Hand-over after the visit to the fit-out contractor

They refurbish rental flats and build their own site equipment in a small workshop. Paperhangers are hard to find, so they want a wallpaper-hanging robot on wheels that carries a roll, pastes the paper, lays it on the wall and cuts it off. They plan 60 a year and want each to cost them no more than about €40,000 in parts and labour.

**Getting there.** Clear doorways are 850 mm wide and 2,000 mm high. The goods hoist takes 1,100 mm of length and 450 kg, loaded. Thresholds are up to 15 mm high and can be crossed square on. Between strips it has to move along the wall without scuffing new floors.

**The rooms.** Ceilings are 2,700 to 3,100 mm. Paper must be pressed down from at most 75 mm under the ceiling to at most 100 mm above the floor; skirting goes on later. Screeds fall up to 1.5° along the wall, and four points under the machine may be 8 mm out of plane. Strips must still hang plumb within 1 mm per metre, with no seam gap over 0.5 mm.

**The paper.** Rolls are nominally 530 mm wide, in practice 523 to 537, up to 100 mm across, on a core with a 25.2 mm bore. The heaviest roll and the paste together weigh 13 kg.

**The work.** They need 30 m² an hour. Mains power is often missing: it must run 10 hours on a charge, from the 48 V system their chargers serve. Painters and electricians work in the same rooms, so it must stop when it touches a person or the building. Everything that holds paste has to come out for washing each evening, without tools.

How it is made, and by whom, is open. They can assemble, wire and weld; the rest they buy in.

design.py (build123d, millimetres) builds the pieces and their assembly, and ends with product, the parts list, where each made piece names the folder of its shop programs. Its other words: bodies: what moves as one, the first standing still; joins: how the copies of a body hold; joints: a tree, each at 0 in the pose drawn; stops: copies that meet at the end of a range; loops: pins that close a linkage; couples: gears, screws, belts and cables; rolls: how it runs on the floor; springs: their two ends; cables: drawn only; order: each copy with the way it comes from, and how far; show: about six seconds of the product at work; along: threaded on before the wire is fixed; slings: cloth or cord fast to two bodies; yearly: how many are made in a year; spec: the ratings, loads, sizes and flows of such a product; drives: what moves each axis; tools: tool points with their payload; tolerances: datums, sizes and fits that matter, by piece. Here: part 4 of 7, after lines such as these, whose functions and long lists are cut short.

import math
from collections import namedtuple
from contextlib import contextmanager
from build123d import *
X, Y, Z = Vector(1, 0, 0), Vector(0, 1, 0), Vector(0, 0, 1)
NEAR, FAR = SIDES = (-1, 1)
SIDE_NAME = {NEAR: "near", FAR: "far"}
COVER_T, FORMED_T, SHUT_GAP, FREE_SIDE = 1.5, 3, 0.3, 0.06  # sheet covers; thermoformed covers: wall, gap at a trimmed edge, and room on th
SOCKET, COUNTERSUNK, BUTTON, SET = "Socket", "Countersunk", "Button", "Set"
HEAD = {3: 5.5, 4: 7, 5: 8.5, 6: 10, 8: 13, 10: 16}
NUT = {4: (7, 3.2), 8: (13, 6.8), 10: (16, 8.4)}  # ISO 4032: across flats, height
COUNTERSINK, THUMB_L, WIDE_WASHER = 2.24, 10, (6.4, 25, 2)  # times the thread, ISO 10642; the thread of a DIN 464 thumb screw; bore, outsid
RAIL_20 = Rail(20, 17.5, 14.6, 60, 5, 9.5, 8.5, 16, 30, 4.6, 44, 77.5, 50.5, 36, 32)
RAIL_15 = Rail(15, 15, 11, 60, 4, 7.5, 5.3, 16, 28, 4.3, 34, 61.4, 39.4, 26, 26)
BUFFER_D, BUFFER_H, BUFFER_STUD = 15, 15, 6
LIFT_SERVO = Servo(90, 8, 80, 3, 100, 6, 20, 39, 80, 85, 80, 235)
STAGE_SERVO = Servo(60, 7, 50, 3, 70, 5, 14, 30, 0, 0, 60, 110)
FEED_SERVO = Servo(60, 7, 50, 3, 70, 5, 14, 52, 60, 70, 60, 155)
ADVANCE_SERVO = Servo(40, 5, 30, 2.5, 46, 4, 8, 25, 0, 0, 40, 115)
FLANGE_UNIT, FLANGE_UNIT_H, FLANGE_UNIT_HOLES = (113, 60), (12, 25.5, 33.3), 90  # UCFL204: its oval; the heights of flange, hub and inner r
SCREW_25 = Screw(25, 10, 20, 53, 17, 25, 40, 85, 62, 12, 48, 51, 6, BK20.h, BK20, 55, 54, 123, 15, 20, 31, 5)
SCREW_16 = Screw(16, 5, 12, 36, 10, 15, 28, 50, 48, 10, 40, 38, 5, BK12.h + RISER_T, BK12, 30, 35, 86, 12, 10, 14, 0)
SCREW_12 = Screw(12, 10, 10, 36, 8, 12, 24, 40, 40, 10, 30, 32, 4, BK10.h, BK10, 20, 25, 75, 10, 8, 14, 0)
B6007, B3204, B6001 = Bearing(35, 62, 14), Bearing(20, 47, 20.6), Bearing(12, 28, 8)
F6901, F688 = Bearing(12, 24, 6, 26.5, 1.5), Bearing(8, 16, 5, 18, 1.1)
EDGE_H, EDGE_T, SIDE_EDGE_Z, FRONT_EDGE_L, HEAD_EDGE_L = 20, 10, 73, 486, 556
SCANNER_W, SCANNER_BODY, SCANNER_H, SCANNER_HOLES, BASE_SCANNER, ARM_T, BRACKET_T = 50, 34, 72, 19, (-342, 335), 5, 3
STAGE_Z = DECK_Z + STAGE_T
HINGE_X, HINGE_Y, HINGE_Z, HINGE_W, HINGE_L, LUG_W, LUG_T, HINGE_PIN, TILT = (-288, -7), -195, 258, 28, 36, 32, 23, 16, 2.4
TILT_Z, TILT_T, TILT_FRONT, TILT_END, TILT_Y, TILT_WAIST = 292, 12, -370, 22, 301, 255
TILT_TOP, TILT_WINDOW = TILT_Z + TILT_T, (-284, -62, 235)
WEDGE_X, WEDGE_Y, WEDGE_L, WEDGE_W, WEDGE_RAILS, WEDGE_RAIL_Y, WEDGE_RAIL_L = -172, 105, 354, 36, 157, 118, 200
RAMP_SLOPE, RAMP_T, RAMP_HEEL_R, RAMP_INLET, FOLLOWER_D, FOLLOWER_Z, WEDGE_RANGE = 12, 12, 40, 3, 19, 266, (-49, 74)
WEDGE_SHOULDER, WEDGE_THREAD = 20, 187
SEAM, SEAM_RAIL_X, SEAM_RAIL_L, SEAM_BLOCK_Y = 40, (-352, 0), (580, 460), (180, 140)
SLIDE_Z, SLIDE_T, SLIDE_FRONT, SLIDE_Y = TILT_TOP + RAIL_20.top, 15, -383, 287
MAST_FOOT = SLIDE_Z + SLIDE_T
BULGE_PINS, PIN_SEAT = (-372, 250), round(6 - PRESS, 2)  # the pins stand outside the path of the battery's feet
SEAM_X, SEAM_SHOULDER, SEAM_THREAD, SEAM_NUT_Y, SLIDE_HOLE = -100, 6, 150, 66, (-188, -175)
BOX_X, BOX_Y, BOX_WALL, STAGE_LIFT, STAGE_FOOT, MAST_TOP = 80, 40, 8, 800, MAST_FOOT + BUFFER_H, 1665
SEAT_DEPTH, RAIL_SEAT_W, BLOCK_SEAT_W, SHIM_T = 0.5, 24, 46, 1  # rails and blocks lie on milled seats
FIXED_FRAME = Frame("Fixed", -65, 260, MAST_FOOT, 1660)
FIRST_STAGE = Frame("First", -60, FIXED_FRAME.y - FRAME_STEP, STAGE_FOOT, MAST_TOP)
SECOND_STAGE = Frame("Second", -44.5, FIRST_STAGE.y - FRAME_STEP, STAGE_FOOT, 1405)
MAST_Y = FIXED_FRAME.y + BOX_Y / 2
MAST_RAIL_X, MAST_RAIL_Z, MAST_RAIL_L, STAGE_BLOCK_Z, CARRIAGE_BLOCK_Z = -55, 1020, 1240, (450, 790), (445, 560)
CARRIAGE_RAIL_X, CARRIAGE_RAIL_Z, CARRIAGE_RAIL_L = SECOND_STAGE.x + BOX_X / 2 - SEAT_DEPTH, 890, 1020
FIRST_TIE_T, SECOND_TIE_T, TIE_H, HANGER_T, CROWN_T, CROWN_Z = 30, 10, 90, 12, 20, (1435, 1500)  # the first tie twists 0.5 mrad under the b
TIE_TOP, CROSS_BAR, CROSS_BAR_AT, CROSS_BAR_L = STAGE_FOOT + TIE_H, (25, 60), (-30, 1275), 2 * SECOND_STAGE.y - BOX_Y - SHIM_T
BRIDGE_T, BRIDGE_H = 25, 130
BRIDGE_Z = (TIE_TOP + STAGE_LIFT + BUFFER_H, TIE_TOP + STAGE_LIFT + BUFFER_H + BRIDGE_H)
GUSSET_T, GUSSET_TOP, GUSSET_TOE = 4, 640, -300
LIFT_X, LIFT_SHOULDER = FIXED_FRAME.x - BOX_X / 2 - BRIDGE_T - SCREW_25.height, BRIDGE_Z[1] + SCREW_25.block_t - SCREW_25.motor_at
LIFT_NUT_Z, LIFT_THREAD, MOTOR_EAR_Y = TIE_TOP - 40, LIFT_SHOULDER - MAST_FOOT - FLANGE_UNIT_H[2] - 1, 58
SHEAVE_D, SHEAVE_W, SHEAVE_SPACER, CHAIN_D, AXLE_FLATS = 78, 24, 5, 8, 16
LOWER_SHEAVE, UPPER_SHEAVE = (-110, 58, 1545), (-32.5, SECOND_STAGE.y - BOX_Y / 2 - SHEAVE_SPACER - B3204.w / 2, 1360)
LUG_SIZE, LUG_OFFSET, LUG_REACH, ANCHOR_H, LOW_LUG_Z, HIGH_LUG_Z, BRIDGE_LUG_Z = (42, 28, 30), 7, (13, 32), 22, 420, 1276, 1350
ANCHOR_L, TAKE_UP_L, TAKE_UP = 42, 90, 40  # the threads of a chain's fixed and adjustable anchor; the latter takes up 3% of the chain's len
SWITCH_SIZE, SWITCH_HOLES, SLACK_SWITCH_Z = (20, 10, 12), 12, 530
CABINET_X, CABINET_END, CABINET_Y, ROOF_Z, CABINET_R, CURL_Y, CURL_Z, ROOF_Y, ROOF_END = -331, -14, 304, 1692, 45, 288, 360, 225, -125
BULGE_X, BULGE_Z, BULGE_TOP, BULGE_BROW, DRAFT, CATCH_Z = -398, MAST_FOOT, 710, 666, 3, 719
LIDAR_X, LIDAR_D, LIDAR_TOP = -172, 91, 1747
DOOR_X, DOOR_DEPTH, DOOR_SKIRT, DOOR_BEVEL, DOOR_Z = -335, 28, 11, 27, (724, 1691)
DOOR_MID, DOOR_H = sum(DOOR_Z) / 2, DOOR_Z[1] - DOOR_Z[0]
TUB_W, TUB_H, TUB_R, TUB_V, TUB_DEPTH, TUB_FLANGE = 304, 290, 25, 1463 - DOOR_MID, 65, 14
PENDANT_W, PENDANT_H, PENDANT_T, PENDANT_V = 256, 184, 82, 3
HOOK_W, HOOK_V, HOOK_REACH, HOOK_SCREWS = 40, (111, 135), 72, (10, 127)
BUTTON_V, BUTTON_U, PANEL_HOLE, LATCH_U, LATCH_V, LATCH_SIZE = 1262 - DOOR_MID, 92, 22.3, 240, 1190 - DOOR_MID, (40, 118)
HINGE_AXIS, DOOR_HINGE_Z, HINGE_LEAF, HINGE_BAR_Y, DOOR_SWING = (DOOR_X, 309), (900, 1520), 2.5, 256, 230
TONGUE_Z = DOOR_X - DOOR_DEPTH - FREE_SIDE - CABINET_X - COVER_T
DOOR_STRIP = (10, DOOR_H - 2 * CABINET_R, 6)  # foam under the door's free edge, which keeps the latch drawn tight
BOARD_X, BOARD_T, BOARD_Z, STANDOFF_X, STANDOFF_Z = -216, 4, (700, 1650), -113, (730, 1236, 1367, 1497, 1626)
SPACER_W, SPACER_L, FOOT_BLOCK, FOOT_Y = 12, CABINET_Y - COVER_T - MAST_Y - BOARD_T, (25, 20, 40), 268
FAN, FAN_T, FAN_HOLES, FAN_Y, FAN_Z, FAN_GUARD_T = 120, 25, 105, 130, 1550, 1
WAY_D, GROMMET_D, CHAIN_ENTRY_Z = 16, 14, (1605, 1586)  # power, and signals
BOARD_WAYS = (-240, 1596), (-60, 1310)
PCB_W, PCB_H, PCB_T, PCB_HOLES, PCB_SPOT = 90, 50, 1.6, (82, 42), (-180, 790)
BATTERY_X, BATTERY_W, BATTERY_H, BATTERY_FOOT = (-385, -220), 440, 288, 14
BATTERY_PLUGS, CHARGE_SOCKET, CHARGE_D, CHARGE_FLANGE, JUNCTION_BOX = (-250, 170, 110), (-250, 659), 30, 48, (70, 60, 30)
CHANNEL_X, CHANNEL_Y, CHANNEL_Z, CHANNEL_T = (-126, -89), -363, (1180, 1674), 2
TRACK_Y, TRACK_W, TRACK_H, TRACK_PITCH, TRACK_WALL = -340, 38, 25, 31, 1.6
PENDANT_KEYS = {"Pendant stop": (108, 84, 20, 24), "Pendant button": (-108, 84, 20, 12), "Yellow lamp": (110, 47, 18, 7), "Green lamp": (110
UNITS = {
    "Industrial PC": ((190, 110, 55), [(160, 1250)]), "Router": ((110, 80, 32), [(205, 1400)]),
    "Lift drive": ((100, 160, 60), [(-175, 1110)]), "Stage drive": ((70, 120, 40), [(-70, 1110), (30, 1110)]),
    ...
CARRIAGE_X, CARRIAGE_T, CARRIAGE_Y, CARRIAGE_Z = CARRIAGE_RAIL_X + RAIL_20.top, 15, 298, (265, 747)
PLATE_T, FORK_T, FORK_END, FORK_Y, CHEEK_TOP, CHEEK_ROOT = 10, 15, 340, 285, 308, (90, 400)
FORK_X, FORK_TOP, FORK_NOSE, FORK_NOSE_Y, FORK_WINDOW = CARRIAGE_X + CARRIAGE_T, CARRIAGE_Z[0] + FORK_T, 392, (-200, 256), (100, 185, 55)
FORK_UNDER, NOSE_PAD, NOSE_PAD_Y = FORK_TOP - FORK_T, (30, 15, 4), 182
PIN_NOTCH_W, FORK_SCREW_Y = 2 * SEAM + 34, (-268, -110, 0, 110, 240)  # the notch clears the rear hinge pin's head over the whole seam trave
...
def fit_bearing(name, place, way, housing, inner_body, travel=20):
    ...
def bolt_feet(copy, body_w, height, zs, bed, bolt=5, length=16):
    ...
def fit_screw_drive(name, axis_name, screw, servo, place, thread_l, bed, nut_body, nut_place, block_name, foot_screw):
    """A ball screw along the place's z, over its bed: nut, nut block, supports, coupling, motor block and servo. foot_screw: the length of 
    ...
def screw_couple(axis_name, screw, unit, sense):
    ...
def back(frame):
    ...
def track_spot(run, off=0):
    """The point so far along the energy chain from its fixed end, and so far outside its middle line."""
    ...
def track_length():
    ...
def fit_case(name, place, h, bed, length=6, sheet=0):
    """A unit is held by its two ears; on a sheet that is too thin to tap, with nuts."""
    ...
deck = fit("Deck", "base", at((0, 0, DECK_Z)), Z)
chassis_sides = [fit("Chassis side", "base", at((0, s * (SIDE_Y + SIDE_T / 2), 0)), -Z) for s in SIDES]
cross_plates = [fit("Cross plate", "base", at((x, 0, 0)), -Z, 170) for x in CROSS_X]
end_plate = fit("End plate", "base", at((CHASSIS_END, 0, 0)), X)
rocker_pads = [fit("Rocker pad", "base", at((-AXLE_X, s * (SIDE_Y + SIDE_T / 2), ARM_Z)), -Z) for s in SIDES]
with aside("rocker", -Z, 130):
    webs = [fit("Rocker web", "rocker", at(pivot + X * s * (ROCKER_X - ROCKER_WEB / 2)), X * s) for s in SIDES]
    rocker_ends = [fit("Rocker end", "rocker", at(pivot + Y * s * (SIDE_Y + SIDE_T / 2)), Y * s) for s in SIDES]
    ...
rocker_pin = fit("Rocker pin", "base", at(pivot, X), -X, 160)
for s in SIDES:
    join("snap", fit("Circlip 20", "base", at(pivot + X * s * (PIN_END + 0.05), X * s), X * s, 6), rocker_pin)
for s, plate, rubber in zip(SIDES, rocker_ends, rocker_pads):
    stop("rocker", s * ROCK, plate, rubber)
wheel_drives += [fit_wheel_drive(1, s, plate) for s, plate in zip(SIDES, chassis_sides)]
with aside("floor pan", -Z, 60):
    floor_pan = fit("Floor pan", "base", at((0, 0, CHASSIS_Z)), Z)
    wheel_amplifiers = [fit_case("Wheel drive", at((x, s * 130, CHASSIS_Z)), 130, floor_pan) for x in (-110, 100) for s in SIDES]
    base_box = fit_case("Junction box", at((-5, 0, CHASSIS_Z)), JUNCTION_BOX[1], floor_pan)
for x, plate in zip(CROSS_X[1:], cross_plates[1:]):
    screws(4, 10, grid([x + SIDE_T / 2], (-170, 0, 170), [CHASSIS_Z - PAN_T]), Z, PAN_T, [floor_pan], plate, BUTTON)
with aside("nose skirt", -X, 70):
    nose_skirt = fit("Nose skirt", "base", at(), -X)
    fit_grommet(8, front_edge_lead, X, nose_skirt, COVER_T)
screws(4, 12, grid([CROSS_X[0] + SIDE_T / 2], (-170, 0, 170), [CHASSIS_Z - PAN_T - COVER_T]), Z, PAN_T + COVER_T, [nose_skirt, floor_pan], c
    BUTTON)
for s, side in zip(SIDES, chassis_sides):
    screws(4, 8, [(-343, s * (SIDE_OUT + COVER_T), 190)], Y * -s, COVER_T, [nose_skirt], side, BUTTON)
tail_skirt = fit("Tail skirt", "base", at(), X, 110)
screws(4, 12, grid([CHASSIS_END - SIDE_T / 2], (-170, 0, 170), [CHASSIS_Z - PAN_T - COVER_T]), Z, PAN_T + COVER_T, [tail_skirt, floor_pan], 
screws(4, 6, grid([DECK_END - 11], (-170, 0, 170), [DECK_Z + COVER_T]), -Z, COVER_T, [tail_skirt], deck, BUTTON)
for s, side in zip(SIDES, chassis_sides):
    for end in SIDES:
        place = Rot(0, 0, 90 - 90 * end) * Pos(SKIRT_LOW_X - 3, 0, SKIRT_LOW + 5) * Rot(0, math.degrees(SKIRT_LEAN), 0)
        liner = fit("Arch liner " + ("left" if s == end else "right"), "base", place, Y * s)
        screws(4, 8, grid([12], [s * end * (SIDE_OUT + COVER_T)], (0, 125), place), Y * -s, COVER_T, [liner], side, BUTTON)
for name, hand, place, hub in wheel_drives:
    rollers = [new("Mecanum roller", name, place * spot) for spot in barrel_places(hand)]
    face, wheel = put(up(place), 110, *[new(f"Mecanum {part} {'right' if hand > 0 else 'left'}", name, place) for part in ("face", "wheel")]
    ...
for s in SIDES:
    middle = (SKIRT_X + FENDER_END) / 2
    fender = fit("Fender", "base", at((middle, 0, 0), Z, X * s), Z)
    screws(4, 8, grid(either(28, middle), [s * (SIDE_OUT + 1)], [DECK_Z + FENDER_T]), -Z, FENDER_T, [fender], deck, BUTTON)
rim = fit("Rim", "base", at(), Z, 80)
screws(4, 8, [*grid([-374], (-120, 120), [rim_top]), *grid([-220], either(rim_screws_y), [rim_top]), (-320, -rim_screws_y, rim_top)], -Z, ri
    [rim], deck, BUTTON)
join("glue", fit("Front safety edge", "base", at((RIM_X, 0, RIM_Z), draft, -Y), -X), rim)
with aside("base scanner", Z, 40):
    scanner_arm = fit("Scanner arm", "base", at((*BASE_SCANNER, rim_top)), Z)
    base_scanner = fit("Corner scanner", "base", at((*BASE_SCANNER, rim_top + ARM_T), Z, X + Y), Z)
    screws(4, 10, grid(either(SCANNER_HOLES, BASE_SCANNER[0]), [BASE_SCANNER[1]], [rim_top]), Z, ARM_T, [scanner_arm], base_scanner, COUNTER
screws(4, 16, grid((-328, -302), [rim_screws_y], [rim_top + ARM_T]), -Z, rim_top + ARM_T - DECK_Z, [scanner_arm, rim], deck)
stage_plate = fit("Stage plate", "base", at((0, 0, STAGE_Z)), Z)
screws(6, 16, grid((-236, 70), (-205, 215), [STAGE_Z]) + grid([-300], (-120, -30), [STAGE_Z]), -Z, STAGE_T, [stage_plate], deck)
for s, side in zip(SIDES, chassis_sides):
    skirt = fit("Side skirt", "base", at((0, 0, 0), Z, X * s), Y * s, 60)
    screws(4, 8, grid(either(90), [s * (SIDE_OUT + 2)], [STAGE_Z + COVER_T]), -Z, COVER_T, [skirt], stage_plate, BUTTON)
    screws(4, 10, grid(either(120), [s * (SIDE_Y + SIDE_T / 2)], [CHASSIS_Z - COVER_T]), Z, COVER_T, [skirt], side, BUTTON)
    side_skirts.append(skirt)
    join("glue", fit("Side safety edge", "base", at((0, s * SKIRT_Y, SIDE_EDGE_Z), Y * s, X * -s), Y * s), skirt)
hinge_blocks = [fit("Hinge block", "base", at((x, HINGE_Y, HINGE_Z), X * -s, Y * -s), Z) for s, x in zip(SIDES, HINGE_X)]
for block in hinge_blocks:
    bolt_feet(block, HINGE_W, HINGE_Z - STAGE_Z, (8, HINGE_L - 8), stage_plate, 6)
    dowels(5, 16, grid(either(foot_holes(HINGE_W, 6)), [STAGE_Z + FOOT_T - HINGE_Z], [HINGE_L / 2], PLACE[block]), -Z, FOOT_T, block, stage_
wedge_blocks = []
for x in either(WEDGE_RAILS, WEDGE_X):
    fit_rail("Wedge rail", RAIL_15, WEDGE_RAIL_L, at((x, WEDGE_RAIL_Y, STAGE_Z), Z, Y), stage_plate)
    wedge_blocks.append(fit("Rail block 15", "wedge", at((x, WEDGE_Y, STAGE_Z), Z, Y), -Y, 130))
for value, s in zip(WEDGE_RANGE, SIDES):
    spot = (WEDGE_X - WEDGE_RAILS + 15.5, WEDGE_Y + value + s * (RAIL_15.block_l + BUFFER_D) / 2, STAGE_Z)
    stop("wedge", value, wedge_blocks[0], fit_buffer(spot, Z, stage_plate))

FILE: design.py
wedge_z = STAGE_Z + SCREW_16.height
wedge_motor, wedge_bar, unit, _ = fit_screw_drive("Wedge", "wedge", SCREW_16, STAGE_SERVO, at((WEDGE_X, WEDGE_SHOULDER, wedge_z), Y, -X), WEDGE_THREAD,
    stage_plate, "wedge", at((WEDGE_X, WEDGE_Y - WEDGE_W / 2, wedge_z), Y, -X), "Wedge bar", 45)
for block in wedge_blocks:
    bolt_block(block, RAIL_15, wedge_bar, 20, 16, COUNTERSUNK)
joint("slide", "wedge", "base", (WEDGE_X, WEDGE_Y, wedge_z), Y, WEDGE_RANGE)
screw_couple("wedge", SCREW_16, unit, -1)
drive("wedge", wedge_motor, 700, 2100, 20, brake=True)

with aside("tilt and slide", Z, 100):
    tilt_plate = fit("Tilt plate", "tilt", at((0, 0, TILT_Z)), Z)
    for s, x in zip(SIDES, HINGE_X):
        with aside(f"hinge lug {HINGE_X.index(x) + 1}", -Z, 40):
            lug = fit("Hinge lug", "tilt", at((x + s * 2.2, HINGE_Y, HINGE_Z), X * s, Y * -s), Z)
            join("press", fit("Hinge bush", "tilt", PLACE[lug], X * -s), lug)
        bolt_feet(lug, LUG_W, TILT_Z - HINGE_Z, [LUG_T / 2], tilt_plate, 6, 20)
        dowels(5, 20, grid([on(PLACE[lug], z=LUG_T / 2).X], either(9, HINGE_Y), [TILT_TOP]), -Z, TILT_T, tilt_plate, lug)
    for x in either(WEDGE_L / 2 + 1 + RAMP_T / 2, WEDGE_X):
        ramp = fit("Ramp", "tilt", at((x, WEDGE_Y, FOLLOWER_Z), X), -Z)
        screws(5, 20, grid([x], (10, 60, 198), [TILT_TOP]), -Z, TILT_T - RAMP_INLET, [tilt_plate], ramp, COUNTERSUNK)
    seam_blocks = []
    for name, x, length, y in zip(("Front seam rail", "Rear seam rail"), SEAM_RAIL_X, SEAM_RAIL_L, SEAM_BLOCK_Y):
        fit_rail(name, RAIL_20, length, at((x, 0, TILT_TOP), Z, Y), tilt_plate)
        seam_blocks += [fit("Rail block 20", "seam", at((x, s * y, TILT_TOP), Z, Y), Y * s, 160) for s in SIDES]
    for s, block in zip(SIDES, seam_blocks[2:]):
        stop("seam", s * SEAM, block, fit_buffer((-18, s * (SEAM_BLOCK_Y[1] + SEAM + (RAIL_20.block_l + BUFFER_D) / 2), TILT_TOP), Z, tilt_plate))
    with aside("slide plate", Z, 80):
        slide_plate = fit("Slide plate", "seam", at((0, 0, SLIDE_Z)), Z)
        for point, way in [*[((SLIDE_FRONT, y), X) for y in range(-200, 201, 100)],
            *[((x, s * SLIDE_Y), Y * -s) for x in (-310, -210, -110) for s in SIDES]]:  # spare threads in the edge
            hole(slide_plate, "tapped", 4, Vector(*point, SLIDE_Z + SLIDE_T / 2), way, 5)
        seam_z = SLIDE_Z - SCREW_16.height
        seam_motor, seam_nut_block, unit, _ = fit_screw_drive("Seam", "seam", SCREW_16, STAGE_SERVO, at((SEAM_X, SEAM_SHOULDER, seam_z), Y, X), SEAM_THREAD,
            slide_plate, "tilt", at((SEAM_X, SEAM_NUT_Y, seam_z), Y, X), "Seam nut block", 50)
    screws(6, 20, grid((-52, -37), either(8, SEAM_NUT_Y + 15), [TILT_Z]), Z, TILT_T, [tilt_plate], seam_nut_block)
    for block in seam_blocks:
        bolt_block(block, RAIL_20, slide_plate, 20, SLIDE_T, COUNTERSUNK)
for s, x, block in zip(SIDES, HINGE_X, hinge_blocks):
    stud("Hinge pin", 12, 18, (x, HINGE_Y, HINGE_Z), X * s, block, travel=70)
for s in SIDES:
    stud("Cam follower", 8, 12, (WEDGE_X + s * WEDGE_L / 2, WEDGE_Y, FOLLOWER_Z), X * s, wedge_bar)
joint("hinge", "tilt", "base", (HINGE_X[0], HINGE_Y, HINGE_Z), X, (-TILT, TILT))
LOOPS.append({"between": ["tilt", "wedge"], "type": "slot", "at": [WEDGE_X + WEDGE_L / 2 + 7, WEDGE_Y, FOLLOWER_Z], "axis": [1, 0, 0],
    "along": [0, *polar(1, RAMP_SLOPE)]})
joint("slide", "seam", "tilt", (SEAM_X, 0, seam_z), Y, (-SEAM, SEAM))
screw_couple("seam", SCREW_16, unit, 1)
drive("seam", seam_motor, 700, 2100, 20, brake=True)


# ---------------------------------------------------------------- fitting: mast


def fit_upright(frame, s, body):
    """An upright with its rail, and with the blocks that run on the frame outside it; their screws are reached through the inner wall."""
    inner, wall = s * (frame.y - BOX_Y / 2), BOX_WALL - SEAT_DEPTH
    upright = fit(f"{frame.name} upright {SIDE_NAME[s]}", body, at((frame.x, s * frame.y, 0)), Z)
    for z in STAGE_BLOCK_Z if frame != FIXED_FRAME else ():
        block = fit("Rail block 20", body, at((MAST_RAIL_X, inner + s * (BOX_Y - SEAT_DEPTH + RAIL_20.top), z), Y * -s, Z), Y * s)
        for point in grid(either(RAIL_20.across / 2, MAST_RAIL_X), [inner], either(RAIL_20.along / 2, z)):
            hole(upright, "plain", 10, point, Y * s, BOX_WALL)
        bolt_block(block, RAIL_20, upright, 12, wall, travel=60)
    if frame == SECOND_STAGE:
        fit_rail("Carriage rail", RAIL_20, CARRIAGE_RAIL_L, at((CARRIAGE_RAIL_X, s * frame.y, CARRIAGE_RAIL_Z), X, Z), upright)
    else:
        fit_rail("Mast rail", RAIL_20, MAST_RAIL_L, at((MAST_RAIL_X, inner + s * SEAT_DEPTH, MAST_RAIL_Z), Y * -s, Z), upright)
    return upright


def bolt_tie(tie, frame, uprights, heights, t, kind=SOCKET):
    """The flat heads let the far upright float in the tie's clearance holes: it is tightened last, when its stage has been run from end to end."""
    for s, upright in zip(SIDES, uprights):
        screws(6, t + 10, grid([back(frame) - t], either(7, s * (frame.y - 1)), heights), X, t, [tie], upright, kind)


def fit_sheave(name, centre, out, axle):
    """A sheave on its bearing, which slides on to the axle from that way."""
    with aside(name, out, 45):
        sheave = fit("Sheave", name, at(centre, out), out)
        fit_bearing("Sheave bearing", at(Vector(centre) - out * (B3204.w / 2), out), -out, sheave, BODY[axle], 26)
    joint("hinge", name, BODY[axle], centre, Y)


def fit_sheaves(level, centre, body):
    """An axle with its two sheaves. Each lies between a circlip and a spacer, which bears on the crown inside it or on the upright outside it."""
    (x, y, z), lower = centre, level == "Lower"
    axle = fit(level + " sheave axle", body, at((x, 0, z), Y, Z), Z)
    for s in SIDES:
        inside, outside = (at((x, s * (y + k * B3204.w / 2), z), Y * s * k) for k in SIDES)
        for step in ("spacer", "sheave", "circlip")[::1 if lower else -1]:
            if step == "spacer":
                fit("Sheave spacer", body, inside if lower else outside, Y * s, 45)
            elif step == "sheave":
                fit_sheave(f"{level.lower()} sheave {SIDE_NAME[s]}", (x, s * y, z), Y * s, axle)
            else:
                join("snap", fit("Circlip 20", body, (outside if lower else inside) * Pos(0, 0, 0.05), Y * s, 6 if lower else 40), axle)
    return axle


def fit_anchor(plate, face, out, t, x, y, z, take_up=False):
    """A lug on a plate's face, and the chain's anchor bolt in it. Gives the point at which the chain ends.

    take_up: the bolt stands high between two nuts, which even out the pair and shorten a worn chain. They are reached from the wall side.
    """
    body, s = BODY[plate], math.copysign(1, y)
    lug = fit("Anchor lug", body, at((face, y, z), out.cross(Y * s), out), out)
    screws(6, 25 if t <= CARRIAGE_T else 40, grid([face - out.X * t], [y - s * 2 * LUG_OFFSET], either(8, z)), out, t, [plate], lug, COUNTERSUNK)
    seat = at((x, y, z + LUG_SIZE[2] / 2))
    with aside(f"{body} anchor {SIDE_NAME[s]}", Z, 45):
        anchor = fit("Take-up anchor" if take_up else "Chain anchor", body, seat * Pos(0, 0, (TAKE_UP + NUT[8][1]) * take_up), Z)
        if take_up:
            fit("Nut M8", body, seat, -Z, 55)
    fit("Lock nut M8", body, at((x, y, z - LUG_SIZE[2] / 2), -Z), -Z, 15)
    return body, on(PLACE[anchor], z=ANCHOR_H - 6)


def chain(start, body, centre, end):
    """A leaf chain LL0822 (17.8 kN) from one anchor over a sheave to the other, listed among the cables"""
    arc = [[body, rounded(Vector(centre) + X * c * SHEAVE_D / 2 + Z * n * SHEAVE_D / 2), rounded(X * n - Z * c)]
        for c, n in (polar(1, a) for a in range(180, -1, -45))]
    CABLES.append({"d": CHAIN_D, "finish": "blackened steel",
        "through": [[start[0], rounded(start[1]), (0, 0, 1)], *arc, [end[0], rounded(end[1]), (0, 0, -1)]]})


lower_buffers = [fit_buffer((back(FIRST_STAGE) - 2, s * FIRST_STAGE.y, MAST_FOOT), Z, slide_plate) for s in SIDES]
with aside("mast", Z, 60):
    second, first, fixed, carriage_blocks, anchors = [], [], [], [], {}
    with aside("second stage tie", -X, 60):
        second_tie = fit("Second stage tie", "second stage", at((back(SECOND_STAGE), 0, 0)), -X)
        for s in SIDES:
            anchors["second stage", s] = fit_anchor(second_tie, back(SECOND_STAGE), X, SECOND_TIE_T, LOWER_SHEAVE[0] + SHEAVE_D / 2, s * LOWER_SHEAVE[1], LOW_LUG_Z,
                take_up=True)
    for s in SIDES:
        with aside(f"second upright {SIDE_NAME[s]}", Y * s, 100):
            second.append(fit_upright(SECOND_STAGE, s, "second stage"))
            hole(second[-1], "reamed", B3204.bore, Vector(UPPER_SHEAVE[0], s * (SECOND_STAGE.y - BOX_Y / 2), UPPER_SHEAVE[2]), Y * s, BOX_WALL + 1)
            for z in CARRIAGE_BLOCK_Z[::-1]:
                carriage_blocks.append(fit("Rail block 20", "carriage", at((CARRIAGE_RAIL_X, s * SECOND_STAGE.y, z), X, Z), -Z, z - STAGE_FOOT + 50))
        if s == NEAR:
            with aside("upper sheaves", Y, 30):
                fit_sheaves("Upper", UPPER_SHEAVE, "second stage")
    bolt_tie(second_tie, SECOND_STAGE, second, either(TIE_H / 2 - 12, STAGE_FOOT + TIE_H / 2), SECOND_TIE_T, BUTTON)
    cross_bar = fit("Second stage cross bar", "second stage", at((CROSS_BAR_AT[0], BOX_Y / 2 - SECOND_STAGE.y, CROSS_BAR_AT[1]), Y), X, 60)
    shim = fit("Cross bar shim", "second stage", PLACE[cross_bar] * Pos(0, 0, CROSS_BAR_L), X, 60)  # peeled to the gap that the rails leave
    for s, upright in zip(SIDES, second):
        seats = grid(CROSS_BAR_AT[:1], [s * (SECOND_STAGE.y - BOX_Y / 2 + BOX_WALL)], either(17, CROSS_BAR_AT[1]))
        for seat in seats:
            hole(upright, "plain", HEAD[6] + 1, seat + Y * s * (BOX_Y - BOX_WALL), Y * -s, BOX_WALL)
        screws(6, 20, seats, Y * -s, BOX_WALL + SHIM_T * (s == FAR), [upright] + [shim] * (s == FAR), cross_bar, travel=60)
    for s in SIDES:
        with aside(f"first upright {SIDE_NAME[s]}", Z, 1400):
            first.append(fit_upright(FIRST_STAGE, s, "lift"))
    first_tie = fit("First stage tie", "lift", at((back(FIRST_STAGE), 0, 0)), -X)
    bolt_tie(first_tie, FIRST_STAGE, first, either(TIE_H / 2 - 12, STAGE_FOOT + TIE_H / 2), FIRST_TIE_T)
    with aside("first stage crown", -X, 100):
        crown = fit("First stage crown", "lift", at((back(FIRST_STAGE), 0, 0)), -X)
        hanger = fit("Anchor hanger", "lift", at((back(FIRST_STAGE), 0, 0)), X)
        screws(6, 25, grid([back(FIRST_STAGE) + HANGER_T], either(80), (CROWN_Z[0] + 14, CROWN_Z[1] - 14)), -X, HANGER_T, [hanger], crown, COUNTERSUNK)
        for s in SIDES:
            anchors["lift", s] = fit_anchor(hanger, back(FIRST_STAGE) + HANGER_T, X, HANGER_T, UPPER_SHEAVE[0] - SHEAVE_D / 2, s * UPPER_SHEAVE[1], HIGH_LUG_Z)
        with aside("lower sheaves", Z, 60):
            axle = fit_sheaves("Lower", LOWER_SHEAVE, "lift")
        screws(6, 35, grid(LOWER_SHEAVE[:1], either(15), [LOWER_SHEAVE[2] + AXLE_FLATS / 2]), -Z, AXLE_FLATS, [axle], crown)
    bolt_tie(crown, FIRST_STAGE, first, (CROWN_Z[0] + 12, CROWN_Z[1] - 12), CROWN_T, BUTTON)
    for s in SIDES:
        with aside(f"fixed upright {SIDE_NAME[s]}", Z, 1400):
            fixed.append(fit_upright(FIXED_FRAME, s, "seam"))
    with aside("bridge", -X, 100):
        bridge = fit("Bridge", "seam", at((back(FIXED_FRAME), 0, 0)), -X)
        for s in SIDES:
            anchors["seam", s] = fit_anchor(bridge, back(FIXED_FRAME) - BRIDGE_T, -X, BRIDGE_T, LOWER_SHEAVE[0] - SHEAVE_D / 2, s * LOWER_SHEAVE[1], BRIDGE_LUG_Z)
            upper_buffer = fit_buffer((back(FIXED_FRAME) - BRIDGE_T / 2, s * 150, BRIDGE_Z[0]), -Z, bridge)
        lift_motor, lift_nut_block, unit, lift_tail = fit_screw_drive("Lift", "lift", SCREW_25, LIFT_SERVO, at((LIFT_X, 0, LIFT_SHOULDER), -Z, -Y), LIFT_THREAD,
            bridge, "lift", at((LIFT_X, 0, LIFT_NUT_Z), Z, Y), "Lift nut block", 65)
    bolt_tie(bridge, FIXED_FRAME, fixed, (BRIDGE_Z[0] + 15, sum(BRIDGE_Z) / 2, BRIDGE_Z[1] - 15), BRIDGE_T)
    bolt_feet(lift_nut_block, 64, back(FIRST_STAGE) - FIRST_TIE_T - LIFT_X, (9, 31), first_tie, 8, 25)
    gussets = [fit(f"Gusset {SIDE_NAME[s]}", "seam", at(), Y * s, 60) for s in SIDES]
    for s, gusset, upright in zip(SIDES, gussets, fixed):
        dowels(6, 16, grid([FIXED_FRAME.x], [s * (MAST_Y + GUSSET_T)], (400, 620)), Y * -s, GUSSET_T, gusset, upright)
        screws(6, 12, grid(either(24, FIXED_FRAME.x), [s * (MAST_Y + GUSSET_T)], (400, 510, 620)), Y * -s, GUSSET_T, [gusset], upright)
    cameras = [fit_case(name, at((FIXED_FRAME.x + BOX_X / 2, FIXED_FRAME.y, z), X, Y), h, fixed[1], 8)
        for name, h, z in (("Seam camera", 50, 900), ("Line laser", 40, 1225), ("Seam camera", 50, 1550))]
dowels(6, 16, grid((-258, -158), [18 - MAST_Y], [MAST_FOOT + GUSSET_T]), -Z, GUSSET_T, gussets[0], slide_plate)  # the near side is the mast's datum
for s, gusset in zip(SIDES, gussets):
    screws(8, 16, grid((GUSSET_TOE + 14, -230, -180, -135), [s * (MAST_Y - 18)], [MAST_FOOT + GUSSET_T]), -Z, GUSSET_T, [gusset], slide_plate)
screws(10, 30, grid([LIFT_X], either(FLANGE_UNIT_HOLES / 2), [MAST_FOOT + FLANGE_UNIT_H[0]]), -Z, FLANGE_UNIT_H[0], [lift_tail], slide_plate)
inclinometer = fit_case("Inclinometer", at((-165, 130, MAST_FOOT)), 50, slide_plate, 8)
joint("slide", "lift", "seam", (LIFT_X, 0, LIFT_NUT_Z), Z, (0, STAGE_LIFT))
stop("lift", 0, first_tie, lower_buffers[0])
stop("lift", STAGE_LIFT, first_tie, upper_buffer)
screw_couple("lift", SCREW_25, unit, 1)
# Lifting takes 3.2 kN. The drive's current limit keeps to the rated force, which lies under the 7.5 kN that the BK20 is allowed. The coupling bears
# the motor's peak of 34 N m, and its jaws still hold on the brake if its spider fails. Over the last 300 mm to floor and ceiling the head creeps at 20 mm/s.
drive("lift", lift_motor, 6400, 19000, 100, brake=True)
for name, parent in (("second stage", "lift"), ("carriage", "second stage")):
    joint("slide", name, parent, (MAST_RAIL_X, 0, STAGE_BLOCK_Z[0]), Z, (0, STAGE_LIFT))
    COUPLES.append({"follows": name, "drive": parent, "ratio": 1, "cable": True})
for s in SIDES:
    chain(anchors["seam", s], "lift", (LOWER_SHEAVE[0], s * LOWER_SHEAVE[1], LOWER_SHEAVE[2]), anchors["second stage", s])


# ---------------------------------------------------------------- fitting: electrics, cabinet and door

battery = fit("Battery", "seam", at((0, 0, MAST_FOOT)), -X, 200)
screws(8, 25, grid((CABINET_X + 18, BATTERY_X[1] - 14), either(BATTERY_W / 2 + 11), [MAST_FOOT + BATTERY_FOOT]), -Z, BATTERY_FOOT, [battery], slide_plate,
    travel=320)
for s in SIDES:
    join("press", fit("Dowel 6x16", "seam", at((BULGE_PINS[0], s * BULGE_PINS[1], MAST_FOOT - 10)), Z, 12), slide_plate)
with aside("electrics", -X, 180):
    mounting_plate = fit("Mounting plate", "seam", at(), -X)
    on_plate = lambda y, z: at((BOARD_X, y, z), -X, -Y)
    for name, (size, spots) in UNITS.items():
        for spot in spots:
            fit_case(name, on_plate(*spot), size[1], mounting_plate)
    for way in BOARD_WAYS:
        fit_grommet(40, (BOARD_X, *way), X, mounting_plate, BOARD_T)
    fans = [fit("Fan", "seam", on_plate(s * FAN_Y, FAN_Z), -X) for s in SIDES]
    for fan in fans:
        guard = fit("Fan guard", "seam", PLACE[fan] * Pos(0, 0, FAN_T), -X)
        screws(4, 30, grid(either(FAN_HOLES / 2), either(FAN_HOLES / 2), [FAN_GUARD_T], PLACE[guard]), X, FAN_GUARD_T + FAN_T, [guard, fan], mounting_plate,
            BUTTON)
    posts = [stud("Board standoff", 3, 4, point, -X, mounting_plate)
        for point in grid(either(PCB_HOLES[0] / 2), either(PCB_HOLES[1] / 2), [0], on_plate(*PCB_SPOT))]
    fit("Output board", "seam", on_plate(*PCB_SPOT) * Pos(0, 0, 10), -X)
    for post in posts:
        screws(3, 8, [on(PLACE[post], z=10 + PCB_T)], X, PCB_T, [], post, BUTTON)
    standoffs = {s: [fit("Cabinet spacer", "seam", at((STANDOFF_X, s * (MAST_Y + BOARD_T), z), Y * s), Y * s) for z in STANDOFF_Z] for s in SIDES}
    for s in SIDES:
        for spacer, z in zip(standoffs[s], STANDOFF_Z):
            screws(5, 12, [(STANDOFF_X, s * MAST_Y, z)], Y * s, BOARD_T, [mounting_plate], spacer, COUNTERSUNK)
    for z in CHAIN_ENTRY_Z:
        join("snap", fit("Plate grommet", "seam", at((STANDOFF_X, -MAST_Y - BOARD_T, z), Y), -Y, 10), mounting_plate)
cabinet_feet = []
for s, upright in zip(SIDES, fixed):
    screws(5, 12, grid([FIXED_FRAME.x - 16], [s * (MAST_Y + BOARD_T)], (760, 1040, 1320, 1600)), Y * -s, BOARD_T, [mounting_plate], upright)
    cabinet_feet.append(fit("Cabinet foot", "seam", at((CABINET_X + COVER_T + FOOT_BLOCK[0] / 2, s * FOOT_Y, MAST_FOOT)), Z))
    screws(6, 50, grid([6], [0], FOOT_BLOCK[2:], PLACE[cabinet_feet[-1]]), -Z, FOOT_BLOCK[2], cabinet_feet[-1:], slide_plate)

on_door = lambda u, v, z=DOOR_DEPTH + FREE_SIDE: at((DOOR_X - z, -u, DOOR_MID + v), -X, -Y)
with aside("cabinet", -X, 330):
    front_panel = fit("Front panel", "seam", at((CABINET_X, 0, 0)), -X)
    cabinet_sides = [fit(f"Cabinet side {SIDE_NAME[s]}", "seam", at(), Y * s, 100) for s in SIDES]
    roof = fit("Roof", "seam", at((0, 0, ROOF_Z)), Z)
    join("weld", front_panel, roof, *cabinet_sides)  # TIG, ground flush
    join("weld", roof, *cabinet_sides)
    catch_nut = fit("Weld nut", "seam", at((CABINET_X + COVER_T, 0, CATCH_Z), X), X, 10)
    join("weld", catch_nut, front_panel)
    inlet = fit("Charging socket", "seam", at((CHARGE_SOCKET[0], CABINET_Y, CHARGE_SOCKET[1]), Y), Y, 45)
    bolts(4, 10, bolt_circle(PLACE[inlet], CHARGE_FLANGE + 3, 4, 3), -Y, 3 + COVER_T, [inlet, cabinet_sides[1]])
    lidar = fit("Roof lidar", "seam", at((LIDAR_X, 0, ROOF_Z)), Z)
    screws(4, 8, bolt_circle(PLACE[lidar], 54, 4, -COVER_T), Z, COVER_T, [roof], lidar, BUTTON)
    for z in DOOR_HINGE_Z:
        leaf = fit("Door hinge fixed leaf", "seam", at((*HINGE_AXIS, z)), -X)
        bolts(4, 10, grid([CABINET_X - HINGE_LEAF], [HINGE_AXIS[1] - 26], (z - 31, z - 9)), X, HINGE_LEAF + COVER_T, [leaf, front_panel], COUNTERSUNK)
    join("glue", fit("Door stop strip", "seam", at((CABINET_X, DOOR_STRIP[0] / 2 - CABINET_Y, DOOR_MID), -X), -X), front_panel)
    with aside("door", Z, 34, X * -120):
        door = fit("Door", "door", on_door(0, 0, 0), -X)
        tub = fit("Pendant recess", "door", at(on_door(0, TUB_V, DOOR_DEPTH - FORMED_T).position, X, Y), X)
        join("glue", door, tub)
        for z in DOOR_HINGE_Z:
            hinge_bar = fit("Hinge bar", "door", at((0, 0, z)), X)
            join("glue", door, hinge_bar)
            leaf = fit("Door hinge moving leaf", "door", at((*HINGE_AXIS, z)), X)
            screws(4, 12, grid([DOOR_X + HINGE_LEAF], [HINGE_BAR_Y], (z + 9, z + 31)), -X, HINGE_LEAF, [leaf], hinge_bar, COUNTERSUNK)
        dock = on_door(0, TUB_V + PENDANT_V, DOOR_DEPTH - FORMED_T - TUB_DEPTH)
        hook = fit("Pendant hook", "door", dock, -X, 90)
        bolts(4, 10, grid(either(HOOK_SCREWS[0]), HOOK_SCREWS[1:], [HATCH_T], dock), X, HATCH_T + FORMED_T + FREE_SIDE, [hook, tub])
        keys = [new(name, "door", dock * Pos(u, v, PENDANT_T)) for name, (u, v, *_) in PENDANT_KEYS.items()]
        pendant = put(-X, 90, new("Pendant", "door", dock), new("Pendant screen", "door", dock), *keys)[0]
        screws(4, 10, grid(either(50), either(50), [-FORMED_T - FREE_SIDE], dock), -X, FORMED_T + FREE_SIDE, [tub], pendant, BUTTON)
        put(-X, 20, new("Stop button body", "door", on_door(-BUTTON_U, BUTTON_V)),
            new("Stop button head", "door", on_door(-BUTTON_U, BUTTON_V) * Pos(0, 0, 11)))
        put(-X, 20, new("Start button body", "door", on_door(BUTTON_U, BUTTON_V)), new("Start button cap", "door", on_door(BUTTON_U, BUTTON_V) * Pos(0, 0, 14)))
        fit("Main switch", "door", on_door(0, BUTTON_V), -X)
        switches = [fit("Contact block" if k else "Main switch block", "door", on_door(k * BUTTON_U, BUTTON_V, DOOR_DEPTH - FORMED_T), X) for k in (-1, 0, 1)]
        latch, spindle = put(-X, 40, new("Door latch", "door", on_door(LATCH_U, LATCH_V)), new("Door latch spindle", "latch", on_door(LATCH_U, LATCH_V)))
        join("snap", latch, door)
    tongue = fit("Latch tongue", "latch", PLACE[latch] * Pos(0, 0, TONGUE_Z), X, 10)
    screws(5, 10, [on(PLACE[tongue], z=-BRACKET_T)], -X, 0, [], spindle, BUTTON)
for s, foot in zip(SIDES, cabinet_feet):
    screws(5, 10, [(CABINET_X, s * FOOT_Y, MAST_FOOT + 30)], X, COVER_T, [front_panel], foot, BUTTON)
channel = fit("Chain channel", "seam", at(), -Y)
for s, side in zip(SIDES, cabinet_sides):
    for standoff, z in zip(standoffs[s], STANDOFF_Z):
        over = [channel] if s == NEAR and z > CHANNEL_Z[0] else []
        screws(5, 10, [(STANDOFF_X, s * (CABINET_Y + CHANNEL_T * len(over)), z)], Y * -s, COVER_T + CHANNEL_T * len(over), [*over, side], standoff, BUTTON,
            travel=70)
for z in CHAIN_ENTRY_Z:
    join("snap", fit("Chain grommet", "seam", at((STANDOFF_X, -CABINET_Y - CHANNEL_T, z), Y), -Y, 10, X * 40), cabinet_sides[0])
bulge = fit("Battery cover", "seam", at((CABINET_X, 0, 0), -X, -Y), Z, 6.5, X * -100)
catch = fit("Cover catch", "seam", at(), -X)
screws(4, 8, [(CABINET_X - COVER_T, 0, CATCH_Z)], X, 2 * COVER_T, [catch, front_panel], catch_nut, BUTTON)

joint("hinge", "door", "seam", (*HINGE_AXIS, DOOR_HINGE_Z[0]), -Z, (0, DOOR_SWING), after={"latch": 90}, holds_by="hand", lifts_off=True)
joint("hinge", "latch", "door", PLACE[latch].position, X, (0, 90), holds_by=[latch, spindle])  # by the bought latch's own detent


# ---------------------------------------------------------------- fitting: carriage, advance and swivel


def fit_switch(place, bed):
    switch = fit("Safety switch", BODY[bed], place, up(place))
    screws(3, 20, grid(either(SWITCH_HOLES / 2), [0], SWITCH_SIZE[2:], place), -up(place), SWITCH_SIZE[2], [switch], bed, COUNTERSUNK)
    return switch

with aside("carriage", X, 80):
    carriage = fit("Carriage plate", "carriage", at((CARRIAGE_X, 0, 0)), X)
    fork = fit("Fork floor", "carriage", at((0, 0, FORK_TOP)), X)
    screws(5, 30, grid([CARRIAGE_X], FORK_SCREW_Y, [FORK_TOP - FORK_T / 2]), X, CARRIAGE_T, [carriage], fork, COUNTERSUNK)  # flush, to pass the stage's edge
    cheeks = [fit(f"Fork cheek {SIDE_NAME[s]}", "carriage", at((0, s * (FORK_Y + PLATE_T / 2), 0)), Y * s) for s in SIDES]
    slack_switches = []
    for s, cheek in zip(SIDES, cheeks):
        screws(5, 30, grid([CARRIAGE_X], [s * (FORK_Y + PLATE_T / 2)], (295, 340, 356, 392)), X, CARRIAGE_T, [carriage], cheek, COUNTERSUNK)
        screws(5, 20, grid((70, 135, 195, 260, 325), [s * (FORK_Y + PLATE_T)], [FORK_TOP - FORK_T / 2]), Y * -s, PLATE_T, [cheek], fork, BUTTON)
        chain(anchors["lift", s], "second stage", (UPPER_SHEAVE[0], s * UPPER_SHEAVE[1], UPPER_SHEAVE[2]),
            fit_anchor(carriage, CARRIAGE_X, -X, CARRIAGE_T, UPPER_SHEAVE[0] + SHEAVE_D / 2, s * UPPER_SHEAVE[1], LOW_LUG_Z, take_up=True))
        slack_switches.append(fit_switch(at((CARRIAGE_X, s * UPPER_SHEAVE[1], SLACK_SWITCH_Z), -X, Z), carriage))  # it sees the chain only while that is taut
        nose_pad = fit("Nose pad", "carriage", at((FORK_NOSE, s * NOSE_PAD_Y, FORK_TOP - FORK_T / 2), X), X)
        screws(4, 12, grid(either(8), [0], NOSE_PAD[2:], PLACE[nose_pad]), -X, NOSE_PAD[2], [nose_pad], fork, COUNTERSUNK)
    chain_bracket = fit("Chain bracket", "carriage", at(), -Y)
    screws(4, 10, grid([FORK_X + 32], [-FORK_Y - PLATE_T - BRACKET_T], (370, 384)), Y, BRACKET_T, [chain_bracket], cheeks[0], BUTTON)
    edge_cover = fit("Carriage edge cover", "carriage", at((EDGE_COVER_AT[0], -CARRIAGE_Y, EDGE_COVER_AT[1]), -Y), -Y)
    screws(4, 10, grid([CARRIAGE_X + CARRIAGE_T / 2], [-CARRIAGE_Y - EDGE_COVER[2]], either(EDGE_COVER_SCREWS, EDGE_COVER_AT[1])), Y, EDGE_COVER[2], [edge_cover],
        carriage, BUTTON)
    screws(8, 16, grid([CARRIAGE_X], either(EYE_Y), EYE_Z), X, 0, [], carriage)  # they close the threads by which the head is held on its assembly stand
    laser_bracket = fit("Laser bracket", "carriage", at((FORK_X, *LASER_AT)), X)
    screws(4, 10, grid([LASER_BRACKET_T], either(15), [LASER_BRACKET[1] - 8], PLACE[laser_bracket]), -X, LASER_BRACKET_T, [laser_bracket], carriage, BUTTON)
    ceiling_laser = fit_case("Distance laser", PLACE[laser_bracket] * Rot(0, LASER_LEAN, 0) * Pos(LASER_REACH, 0, LASER_BRACKET_T), 30, laser_bracket, 10,
        LASER_BRACKET_T)
    for z in LEAD_CLAMP_Z:
        lead_clamp = fit("Lead clamp", "carriage", at((FORK_X, LEAD_CLAMP_Y, z), X), X)
        screws(4, 20, grid(either(LEAD_CLAMP_SCREWS), [0], LEAD_CLAMP[2:], PLACE[lead_clamp]), -X, LEAD_CLAMP[2], [lead_clamp], carriage, COUNTERSUNK)
    parking_pin = fit("Parking pin", "carriage", at((FORK_X, *PARK_PIN), X), X)
    screws(8, 30, [(CARRIAGE_X, *PARK_PIN)], X, CARRIAGE_T, [carriage], parking_pin, COUNTERSUNK)
    for x in (FORK_X + 1 + EDGE_H, FORK_END):  # safety edges feel a hand under any side of the fork, and the ceiling over the carriage
        join("glue", fit("Head safety edge", "carriage", at((x, 0, FORK_UNDER), -Z, -Y), -Z), fork)
    for s, cheek in zip(SIDES, cheeks):
        join("glue", fit("Fork safety edge", "carriage", at(((FORK_X + FORK_END) / 2, s * (FORK_Y + PLATE_T), FORK_UNDER), -Z, X * s), -Z), fork, cheek)
    join("glue", fit("Head safety edge", "carriage", at((CARRIAGE_X + (CARRIAGE_T + EDGE_H) / 2, 0, CARRIAGE_Z[1]), Z, Y), Z), carriage)
for block in carriage_blocks:
    bolt_block(block, RAIL_20, carriage, 12, CARRIAGE_T - 7.5, sunk=7.5)
with aside("wall scanner", -Y, 60):
    bracket = fit("Scanner bracket", "seam", at(), Z)
    wall_scanner = fit("Corner scanner", "seam", at(WALL_SCANNER, -Z, X - Y), -Z)
    screws(4, 10, grid(either(SCANNER_HOLES, WALL_SCANNER[0]), WALL_SCANNER[1:2], [WALL_SCANNER[2] + OUTRIGGER_T]), -Z, OUTRIGGER_T, [bracket], wall_scanner,
        COUNTERSUNK)
seats = grid(OUTRIGGER_SCREWS, [OUTRIGGER_Y - OUTRIGGER_T], [SLIDE_Z + SLIDE_T / 2])
put(-Z, 20, *[new("Scanner spacer", "seam", at(seat + Y * OUTRIGGER_T, Y)) for seat in seats])
screws(5, 30, seats, Y, OUTRIGGER_T - OUTRIGGER_Y - SLIDE_Y, [bracket], slide_plate, COUNTERSUNK)
energy_chain = lay("Energy chain", "seam", at((0, TRACK_Y, 0)))
for run, plate, t, way in ((15, channel, CHANNEL_T, X), (track_length() - 15, chain_bracket, BRACKET_T, -X)):
    x, z = track_spot(run, TRACK_H / 2 + t)
    bolts(4, 8, grid([x], either(12, TRACK_Y), [z]), way, t + TRACK_WALL, [plate, energy_chain], body=BODY[plate])

advance_blocks = []
for s in SIDES:
    fit_rail("Advance rail", RAIL_15, ADVANCE_RAIL_L, at((ADVANCE_RAIL[0], s * ADVANCE_RAIL[1], FORK_TOP)), fork)
    advance_blocks += [fit("Rail block 15", "advance", at((x, s * ADVANCE_RAIL[1], FORK_TOP)), X, 400 - x) for x in ADVANCE_BLOCK_X]
for value, s, block in zip((0, ADVANCE), SIDES, advance_blocks):
    stop("advance", value, block, fit_buffer((PLACE[block].position.X + value + s * (RAIL_15.block_l + BUFFER_D) / 2, -ADVANCE_RAIL[1] - 15.5, FORK_TOP), Z,
        fork))
advance_z, cell_x = FORK_TOP + SCREW_12.height, ADVANCE_NUT_X + NUT_BLOCK_T / 2
fit_rail("Nut rail", RAIL_15, NUT_RAIL_L, at((*NUT_RAIL, FORK_TOP)), fork)
nut_guide = fit("Rail block 15", "advance", at((cell_x, NUT_RAIL[1], FORK_TOP)), X, 160)
advance_motor, advance_nut_block, unit, _ = fit_screw_drive("Advance", "advance", SCREW_12, ADVANCE_SERVO, at((ADVANCE_SHOULDER, ADVANCE_Y, advance_z), X),
    ADVANCE_THREAD, fork, "advance", at((ADVANCE_NUT_X, ADVANCE_Y, advance_z), X), "Advance nut block", 45)
bolt_block(nut_guide, RAIL_15, advance_nut_block, 16, NUT_ARM_T)
sled = fit("Advance plate", "advance", at((0, 0, SLED_Z)), Z)
for block in advance_blocks:
    bolt_block(block, RAIL_15, sled, 12, SLED_T, COUNTERSUNK)
load_cell = fit("Load cell", "advance", at((cell_x, 0, SLED_TOP)), Z)
screws(4, 16, grid([cell_x], (CELL_Y[0] + 5, CELL_Y[0] + 14), [SLED_TOP + CELL_T]), -Z, CELL_T, [load_cell], sled)
screws(4, 16, grid([cell_x], (CELL_Y[1] - 14, CELL_Y[1] - 5), [SLED_TOP + CELL_T]), -Z, CELL_T, [load_cell], advance_nut_block)
joint("slide", "advance", "carriage", (ADVANCE_NUT_X, 0, advance_z), X, (0, ADVANCE))
screw_couple("advance", SCREW_12, unit, -1)
# At full height the robot would rock back at 320 N: while the mast is up, the drive's current limit keeps to the rated force. The load cell bears the peak.
drive("advance", advance_motor, 180, 540, 100, brake=True)

swivel = at((SWIVEL_X, 0, SLED_TOP))
outer_ring, inner_ring = put(Z, 20, new("Swivel bearing outer ring", "advance", swivel), new("Swivel bearing inner ring", "swivel", swivel))
screws(5, 16, bolt_circle(swivel, RING_CIRCLES[1], 8, RING.w - 6.5), -Z, RING.w - 6.5, [outer_ring], sled, sunk=5.5)
spring_z, spring_pitch = SLED_TOP + RING.w / 2, SPRING_L + SPRING_BLOCK[1]


def fit_spring_block(name, body, y, way, faces):
    """A block whose screw heads pilot the springs."""
    with aside(name, Z, 20):
        block = fit("Spring block", body, at((SPRING_X, y, spring_z - way.Z * RING.w / 2), way), Z)
        for s in faces:
            screws(4, 5, [(SPRING_X, y + s * SPRING_BLOCK[1] / 2, spring_z)], Y * -s, 0, [], block)
    return block


finger = fit_spring_block("swivel finger", "swivel", 0, -Z, SIDES)
for s in SIDES:
    SPRINGS.append({"copy": fit("Centring spring", "advance", at((SPRING_X, s * SPRING_BLOCK[1] / 2, spring_z), Y * s), Y * s, 10),
        "from": ["swivel", [SPRING_X, s * SPRING_BLOCK[1] / 2, spring_z]], "to": ["advance", [SPRING_X, s * (SPRING_BLOCK[1] / 2 + SPRING_L), spring_z]]})
    seat = fit_spring_block(f"spring seat {SIDE_NAME[s]}", "advance", s * spring_pitch, Z, [-s])
    BENCHES[-1][-1]["from"] = rounded(Y * s)
    screws(4, 16, grid(either(10, SPRING_X), [s * spring_pitch], [SLED_Z]), Z, SLED_T, [sled], seat, COUNTERSUNK, travel=60)
with aside("head floor", X, 40, Z * 60):
    head_floor = fit("Head floor", "swivel", at((0, 0, HEAD_Z)), Z)
    sill = fit("Sill", "swivel", at((SILL_X, 0, 0)), -X)
    screws(4, 16, grid([SILL_X], WALL_SCREWS, [HEAD_Z + PLATE_T / 2]), X, SILL_T, [sill], head_floor, COUNTERSUNK)
    hole(sill, "plain", WALL_WAY[2], Vector(SILL_X, *WALL_WAY[:2]), X, SILL_T)
    join("snap", fit("Sill grommet", "swivel", at((SILL_X, *WALL_WAY[:2]), X), -X, 10), sill)
    for spot in TANK_PINS:
        hole(head_floor, "reamed", PIN_SEAT, Vector(*spot, HEAD_FLOOR), -Z, PLATE_T + 4)
        join("press", fit("Tank pin", "swivel", at((*spot, HEAD_FLOOR + TANK_PIN_RISE), -Z), Z, 12), head_floor)
    for y in LOOP_CLIP_Y:
        clip = fit("Conduit clip", "swivel", at((LOOP_X[0], y, HEAD_Z), -Z, -X), -Z)
        screws(5, 10, [on(PLACE[clip], CLIP_HOLE, 0, CLIP_LEG[1])], Z, CLIP_LEG[1], [clip], head_floor, BUTTON)
swivel_pin = fit("Swivel stop", "advance", at((LIMIT_PIN_X, 0, (SLED_TOP + HEAD_FLOOR - 1) / 2)), Z)
screws(5, 30, [(LIMIT_PIN_X, 0, HEAD_FLOOR - 1)], -Z, HEAD_FLOOR - 1 - SLED_TOP, [swivel_pin], sled, COUNTERSUNK)
screws(5, 20, bolt_circle(swivel, RING_CIRCLES[0], 8, RING.w + PLATE_T), -Z, PLATE_T, [head_floor], inner_ring, COUNTERSUNK)
screws(4, 20, grid(either(10, SPRING_X), [0], [HEAD_FLOOR]), -Z, PLATE_T, [head_floor], finger, COUNTERSUNK)
joint("hinge", "swivel", "advance", swivel.position, Z, (-SWIVEL, SWIVEL), after={"advance": ADVANCE})  # the parking pin locks it until the head is advanced
for s in SIDES:
    stop("swivel", s * SWIVEL, head_floor, swivel_pin)

# ---------------------------------------------------------------- fitting: paste box and cutter


def across(axis, y, s=1, x=X):
    """A place on a roller's axis, pointing to that side."""
    return at((axis[0], y, axis[1]), Y * s, x)


def fit_pulley(name, pulley, body, place, pinned_to=None, hub_first=False):
    """It is cross-pinned to that shaft, or else has a set screw, which on a keyed shaft only holds it endwise."""
    wheel, hub_z = fit(name, body, place, -up(place) if hub_first else up(place), 45), pulley.belt / 2 + 1 + HUB_L / 2
    if pinned_to:
        cross_pin(wheel, pinned_to, pulley.hub, hub_z)
    else:
        set_screw(wheel, pulley.bore, pulley.hub, hub_z)
    return wheel


def fit_belt(name, driver, follower):
    start, end = PLACE[driver].position, PLACE[follower].position
    belt = lay(name, "swivel", at(start, up(PLACE[driver]), (end - start).normalized()))
    COUPLES.append({"follows": BODY[follower], "drive": BODY[driver], "between": [follower, driver], "belt": belt})
    return belt


def belt_cord(slide, wheel, pulley, clamp, sense):
    """A toothed belt draws the slide by its clamp."""
    way = Plane(PLACE[clamp]).y_dir
    start = on(PLACE[clamp], z=pulley.belt / 2)
    run = way * (PLACE[wheel].position - start).dot(way)
    CABLES.append({"d": 0.5, "finish": "black rubber",
        "through": [[slide, rounded(start), rounded(run.normalized())], [BODY[wheel], rounded(start + run), rounded(run.normalized())]]})
    COUPLES.append({"follows": BODY[wheel], "drive": slide, "ratio": sense * 360 / (pulley.teeth * pulley.pitch), "cable": True})


def fit_head_side(s):
    with aside(f"head side {SIDE_NAME[s]}", Y * s, 70):
        side = fit(f"Head side {SIDE_NAME[s]}", "swivel", at((0, s * (HEAD_Y + PLATE_T / 2), 0)), Y * s)
        for name, (axis, bearing, size) in rollers.items():
            journal_rings[name, s] = fit_bearing(bearing, across(axis, s * (HEAD_Y - size.flange_t), s), Y * -s, side, name)
    dowels(5, 20, grid((165, 345), [s * HEAD_OUT], [HEAD_Z + PLATE_T / 2]), Y * -s, PLATE_T, side, head_floor)
    screws(5, 20, grid((135, 200, 265, 320, 375), [s * HEAD_OUT], [HEAD_Z + PLATE_T / 2]), Y * -s, PLATE_T, [side], head_floor, COUNTERSUNK)
    return side


def gear_way(name):
    """The way in which a roller's gear has a tooth."""
    x, z = polar(1, NIP_ANGLE + (180 + 180 / GEAR_TEETH) * (name == "paste roller"))
    return X * x + Z * z


rollers = {"feed roller": (FEED_AXIS, "Roller bearing", F6901), "paste roller": (PASTE_AXIS, "Roller bearing", F6901),
    "lower outlet": ((OUTLET_X, OUTLET_Z[0]), "Outlet bearing", F688), "upper outlet": ((OUTLET_X, OUTLET_Z[1]), "Outlet bearing", F688)}
journal_rings, journals, outlet_rings = {}, {}, {}
fit_case("Paste pump", at((*PUMP_SPOT, HEAD_FLOOR), Z, -X), PUMP_SIZE[1], head_floor, 8)
fit_case("Paper sensor", at((ROLL_AXIS[0], 0, HEAD_FLOOR)), 24, head_floor, 8)
far_side = fit_head_side(FAR)
with aside("feed drive", -Y, 60):
    motor_plate = fit("Feed motor plate", "swivel", at(on(across(FEED_MOTOR_AXIS, HEAD_Y))), Y)
    feed_motor = fit_servo("Feed servo", FEED_SERVO, across(FEED_MOTOR_AXIS, HEAD_Y - MOTOR_PLATE_T, x=-X), "feed", 12, motor_plate)
    motor_pulley = fit_pulley("Motor pulley 20", T5_20_MOTOR, "feed", across(FEED_MOTOR_AXIS, FEED_BELT_Y, NEAR, -X), hub_first=True)
for x, z in MOTOR_CLAMPS:
    seat = on(PLACE[motor_plate], x, PLATE_T, z)
    hole(far_side, "plain", 6 + 2 * MOTOR_FLOAT, seat, -Y, PLATE_T)
    fit("Wide washer", "swivel", at(seat, Y), Y, 10)
    screws(6, 20, [seat + Y * WIDE_WASHER[2]], -Y, WIDE_WASHER[2] + PLATE_T, [], motor_plate)
fit_case("Level sensor", across(LEVEL_SENSOR, HEAD_Y, NEAR, Z), 18, far_side, 8)
for name in ("paste roller", "feed roller"):
    with aside(name, -Y, 36, Z * 200):
        tube = fit("Roller tube", name, across(rollers[name][0], -FEED_L / 2), Y)
        for s in SIDES:
            journals[name, s] = fit("Roller journal", name, across(rollers[name][0], s * FEED_L / 2, s, gear_way(name) if s == NEAR else X), Y * s)
            join("weld", tube, journals[name, s])
    join("glue", journal_rings[name, FAR], journals[name, FAR])  # retaining compound; the near journal floats
with aside("trough", -Z, 18, Y * -600):
    trough = fit("Trough", "swivel", at(), Z)
    spreader = fit("Spreader pipe", "swivel", across(SPREADER_AXIS, 0), Z)
    for k in range(JETS):
        jet = PLACE[spreader] * Rot(0, 0, JET_ANGLE) * Pos(SPREADER_D / 2, 0, (k - JETS // 2) * JET_PITCH)
        hole(spreader, "plain", JET_D, jet.position, -Plane(jet).x_dir, SPREADER_D - SPREADER_BORE)
    trough_ends = [fit("Trough end", "swivel", at((0, s * (TROUGH_Y + TROUGH_END / 2), 0)), Y * s) for s in SIDES]
    drawer_front = fit("Drawer front", "swivel", at((SILL_X, 0, 0)), -X)
    join("weld", drawer_front, *trough_ends)  # TIG, leak tested
    join("weld", spreader, *trough_ends)
    join("weld", trough, *trough_ends, fit("Trough nipple", "swivel", at((*NIPPLE_SPOT, TROUGH_Z[0])), -Z),
        fit("Overflow pipe", "swivel", at((*OVERFLOW, TROUGH_Z[0] - 2)), Z))
    for s, end in zip(SIDES, trough_ends):
        join("press", fit("Spreader plug", "swivel", across(SPREADER_AXIS, s * (TROUGH_Y + TROUGH_END), s), Y * s, 10), end)
for y in DRAWER_SCREWS[0]:
    thumb_screw((SILL_X - TROUGH_END, y, DRAWER_SCREWS[1]), -X, drawer_front, TROUGH_END, sill, Z * 100, Y * -500)
tank = fit("Paste tank", "swivel", at((0, 0, HEAD_FLOOR)), -Y, 460)
join("rests", tank, head_floor)  # between the sill, the near side and three pins, which it can't rise over while the trough is in
for name, pitch in zip(("lower outlet", "upper outlet"), TYRE_PITCH):
    with aside(name, -Y, 70):
        axis = rollers[name][0]
        tube = fit("Outlet roller", name, across(axis, 0), Y)
        outlet_rings[name] = put(Y, OUTLET_L, *[new("Outlet ring", name, across(axis, y - TYRE_W / 2)) for y in range(-TYRE_Y, TYRE_Y + 1, pitch)])
        for s in SIDES:
            journals[name, s] = fit("Outlet drive pin" if (name, s) == ("lower outlet", FAR) else "Outlet pin", name, across(axis, s * (HEAD_Y - 18), s), Y * s)
        join("glue", tube, *outlet_rings[name])
        join("press", tube, *[journals[name, s] for s in SIDES])
    join("press", journal_rings[name, FAR], journals[name, FAR])  # the near pin is of class h8, and floats
head_sides = [fit_head_side(NEAR), far_side]
doctor_axis = (PASTE_AXIS[0] + (FEED_D + DOCTOR_D) / 2 + PASTE_FILM, PASTE_AXIS[1])
doctor = fit("Doctor rod", "swivel", across(doctor_axis, 0), Z, 100)
# The ground rod is clamped off centre: with its screws eased, a pin in its cross hole turns it to a film of 0 to 0.8.
hole(doctor, "plain", 4, on(across(doctor_axis, HEAD_Y - 24)) + Z * (DOCTOR_D / 2), -Z, DOCTOR_D)
with aside("rear wall", Z, 100):
    rear_wall = fit("Rear wall", "swivel", at((HEAD_X[0], 0, 0)), Z)
    fit_grommet(8, (HEAD_X[0], *REAR_WAY), X, rear_wall, COVER_T)
with aside("front wall", X, 80):
    front_wall = fit("Head wall", "swivel", at((WALL_X, 0, 0), Z, -X), Z)
    fit_grommet(WALL_WAY[2], (WALL_X, *WALL_WAY[:2]), -X, front_wall, COVER_T)
    for s in SIDES:  # they measure the wall while the smoothing rollers are lowered, before paper is fed
        fit_case("Distance laser", at((WALL_X, s * 170, 490), X, Y), 30, front_wall, 8, COVER_T)
screws(4, 10, grid([WALL_X], WALL_SCREWS, [HEAD_Z + PLATE_T / 2]), -X, COVER_T, [front_wall], head_floor, BUTTON)
for s, side in zip(SIDES, head_sides):
    screws(5, 20, [on(across(doctor_axis, s * HEAD_OUT)) + Z * DOCTOR_THROW], Y * -s, PLATE_T, [side], doctor, COUNTERSUNK)
    for wall, heights in ((rear_wall, (DRAWER_Z[2] + 10, WALL_TOP - 10)), (front_wall, (HEAD_FLOOR + 54, WALL_TOP - 55))):
        screws(4, 8, grid([on(PLACE[wall], 11).X], [s * (HEAD_Y - COVER_T)], heights), Y * s, COVER_T, [wall], side, BUTTON)
join("press", fit("Filler pipe", "swivel", at((*FILLER, HEAD_FLOOR + TANK_H)), Z, 150), tank)

gears = []
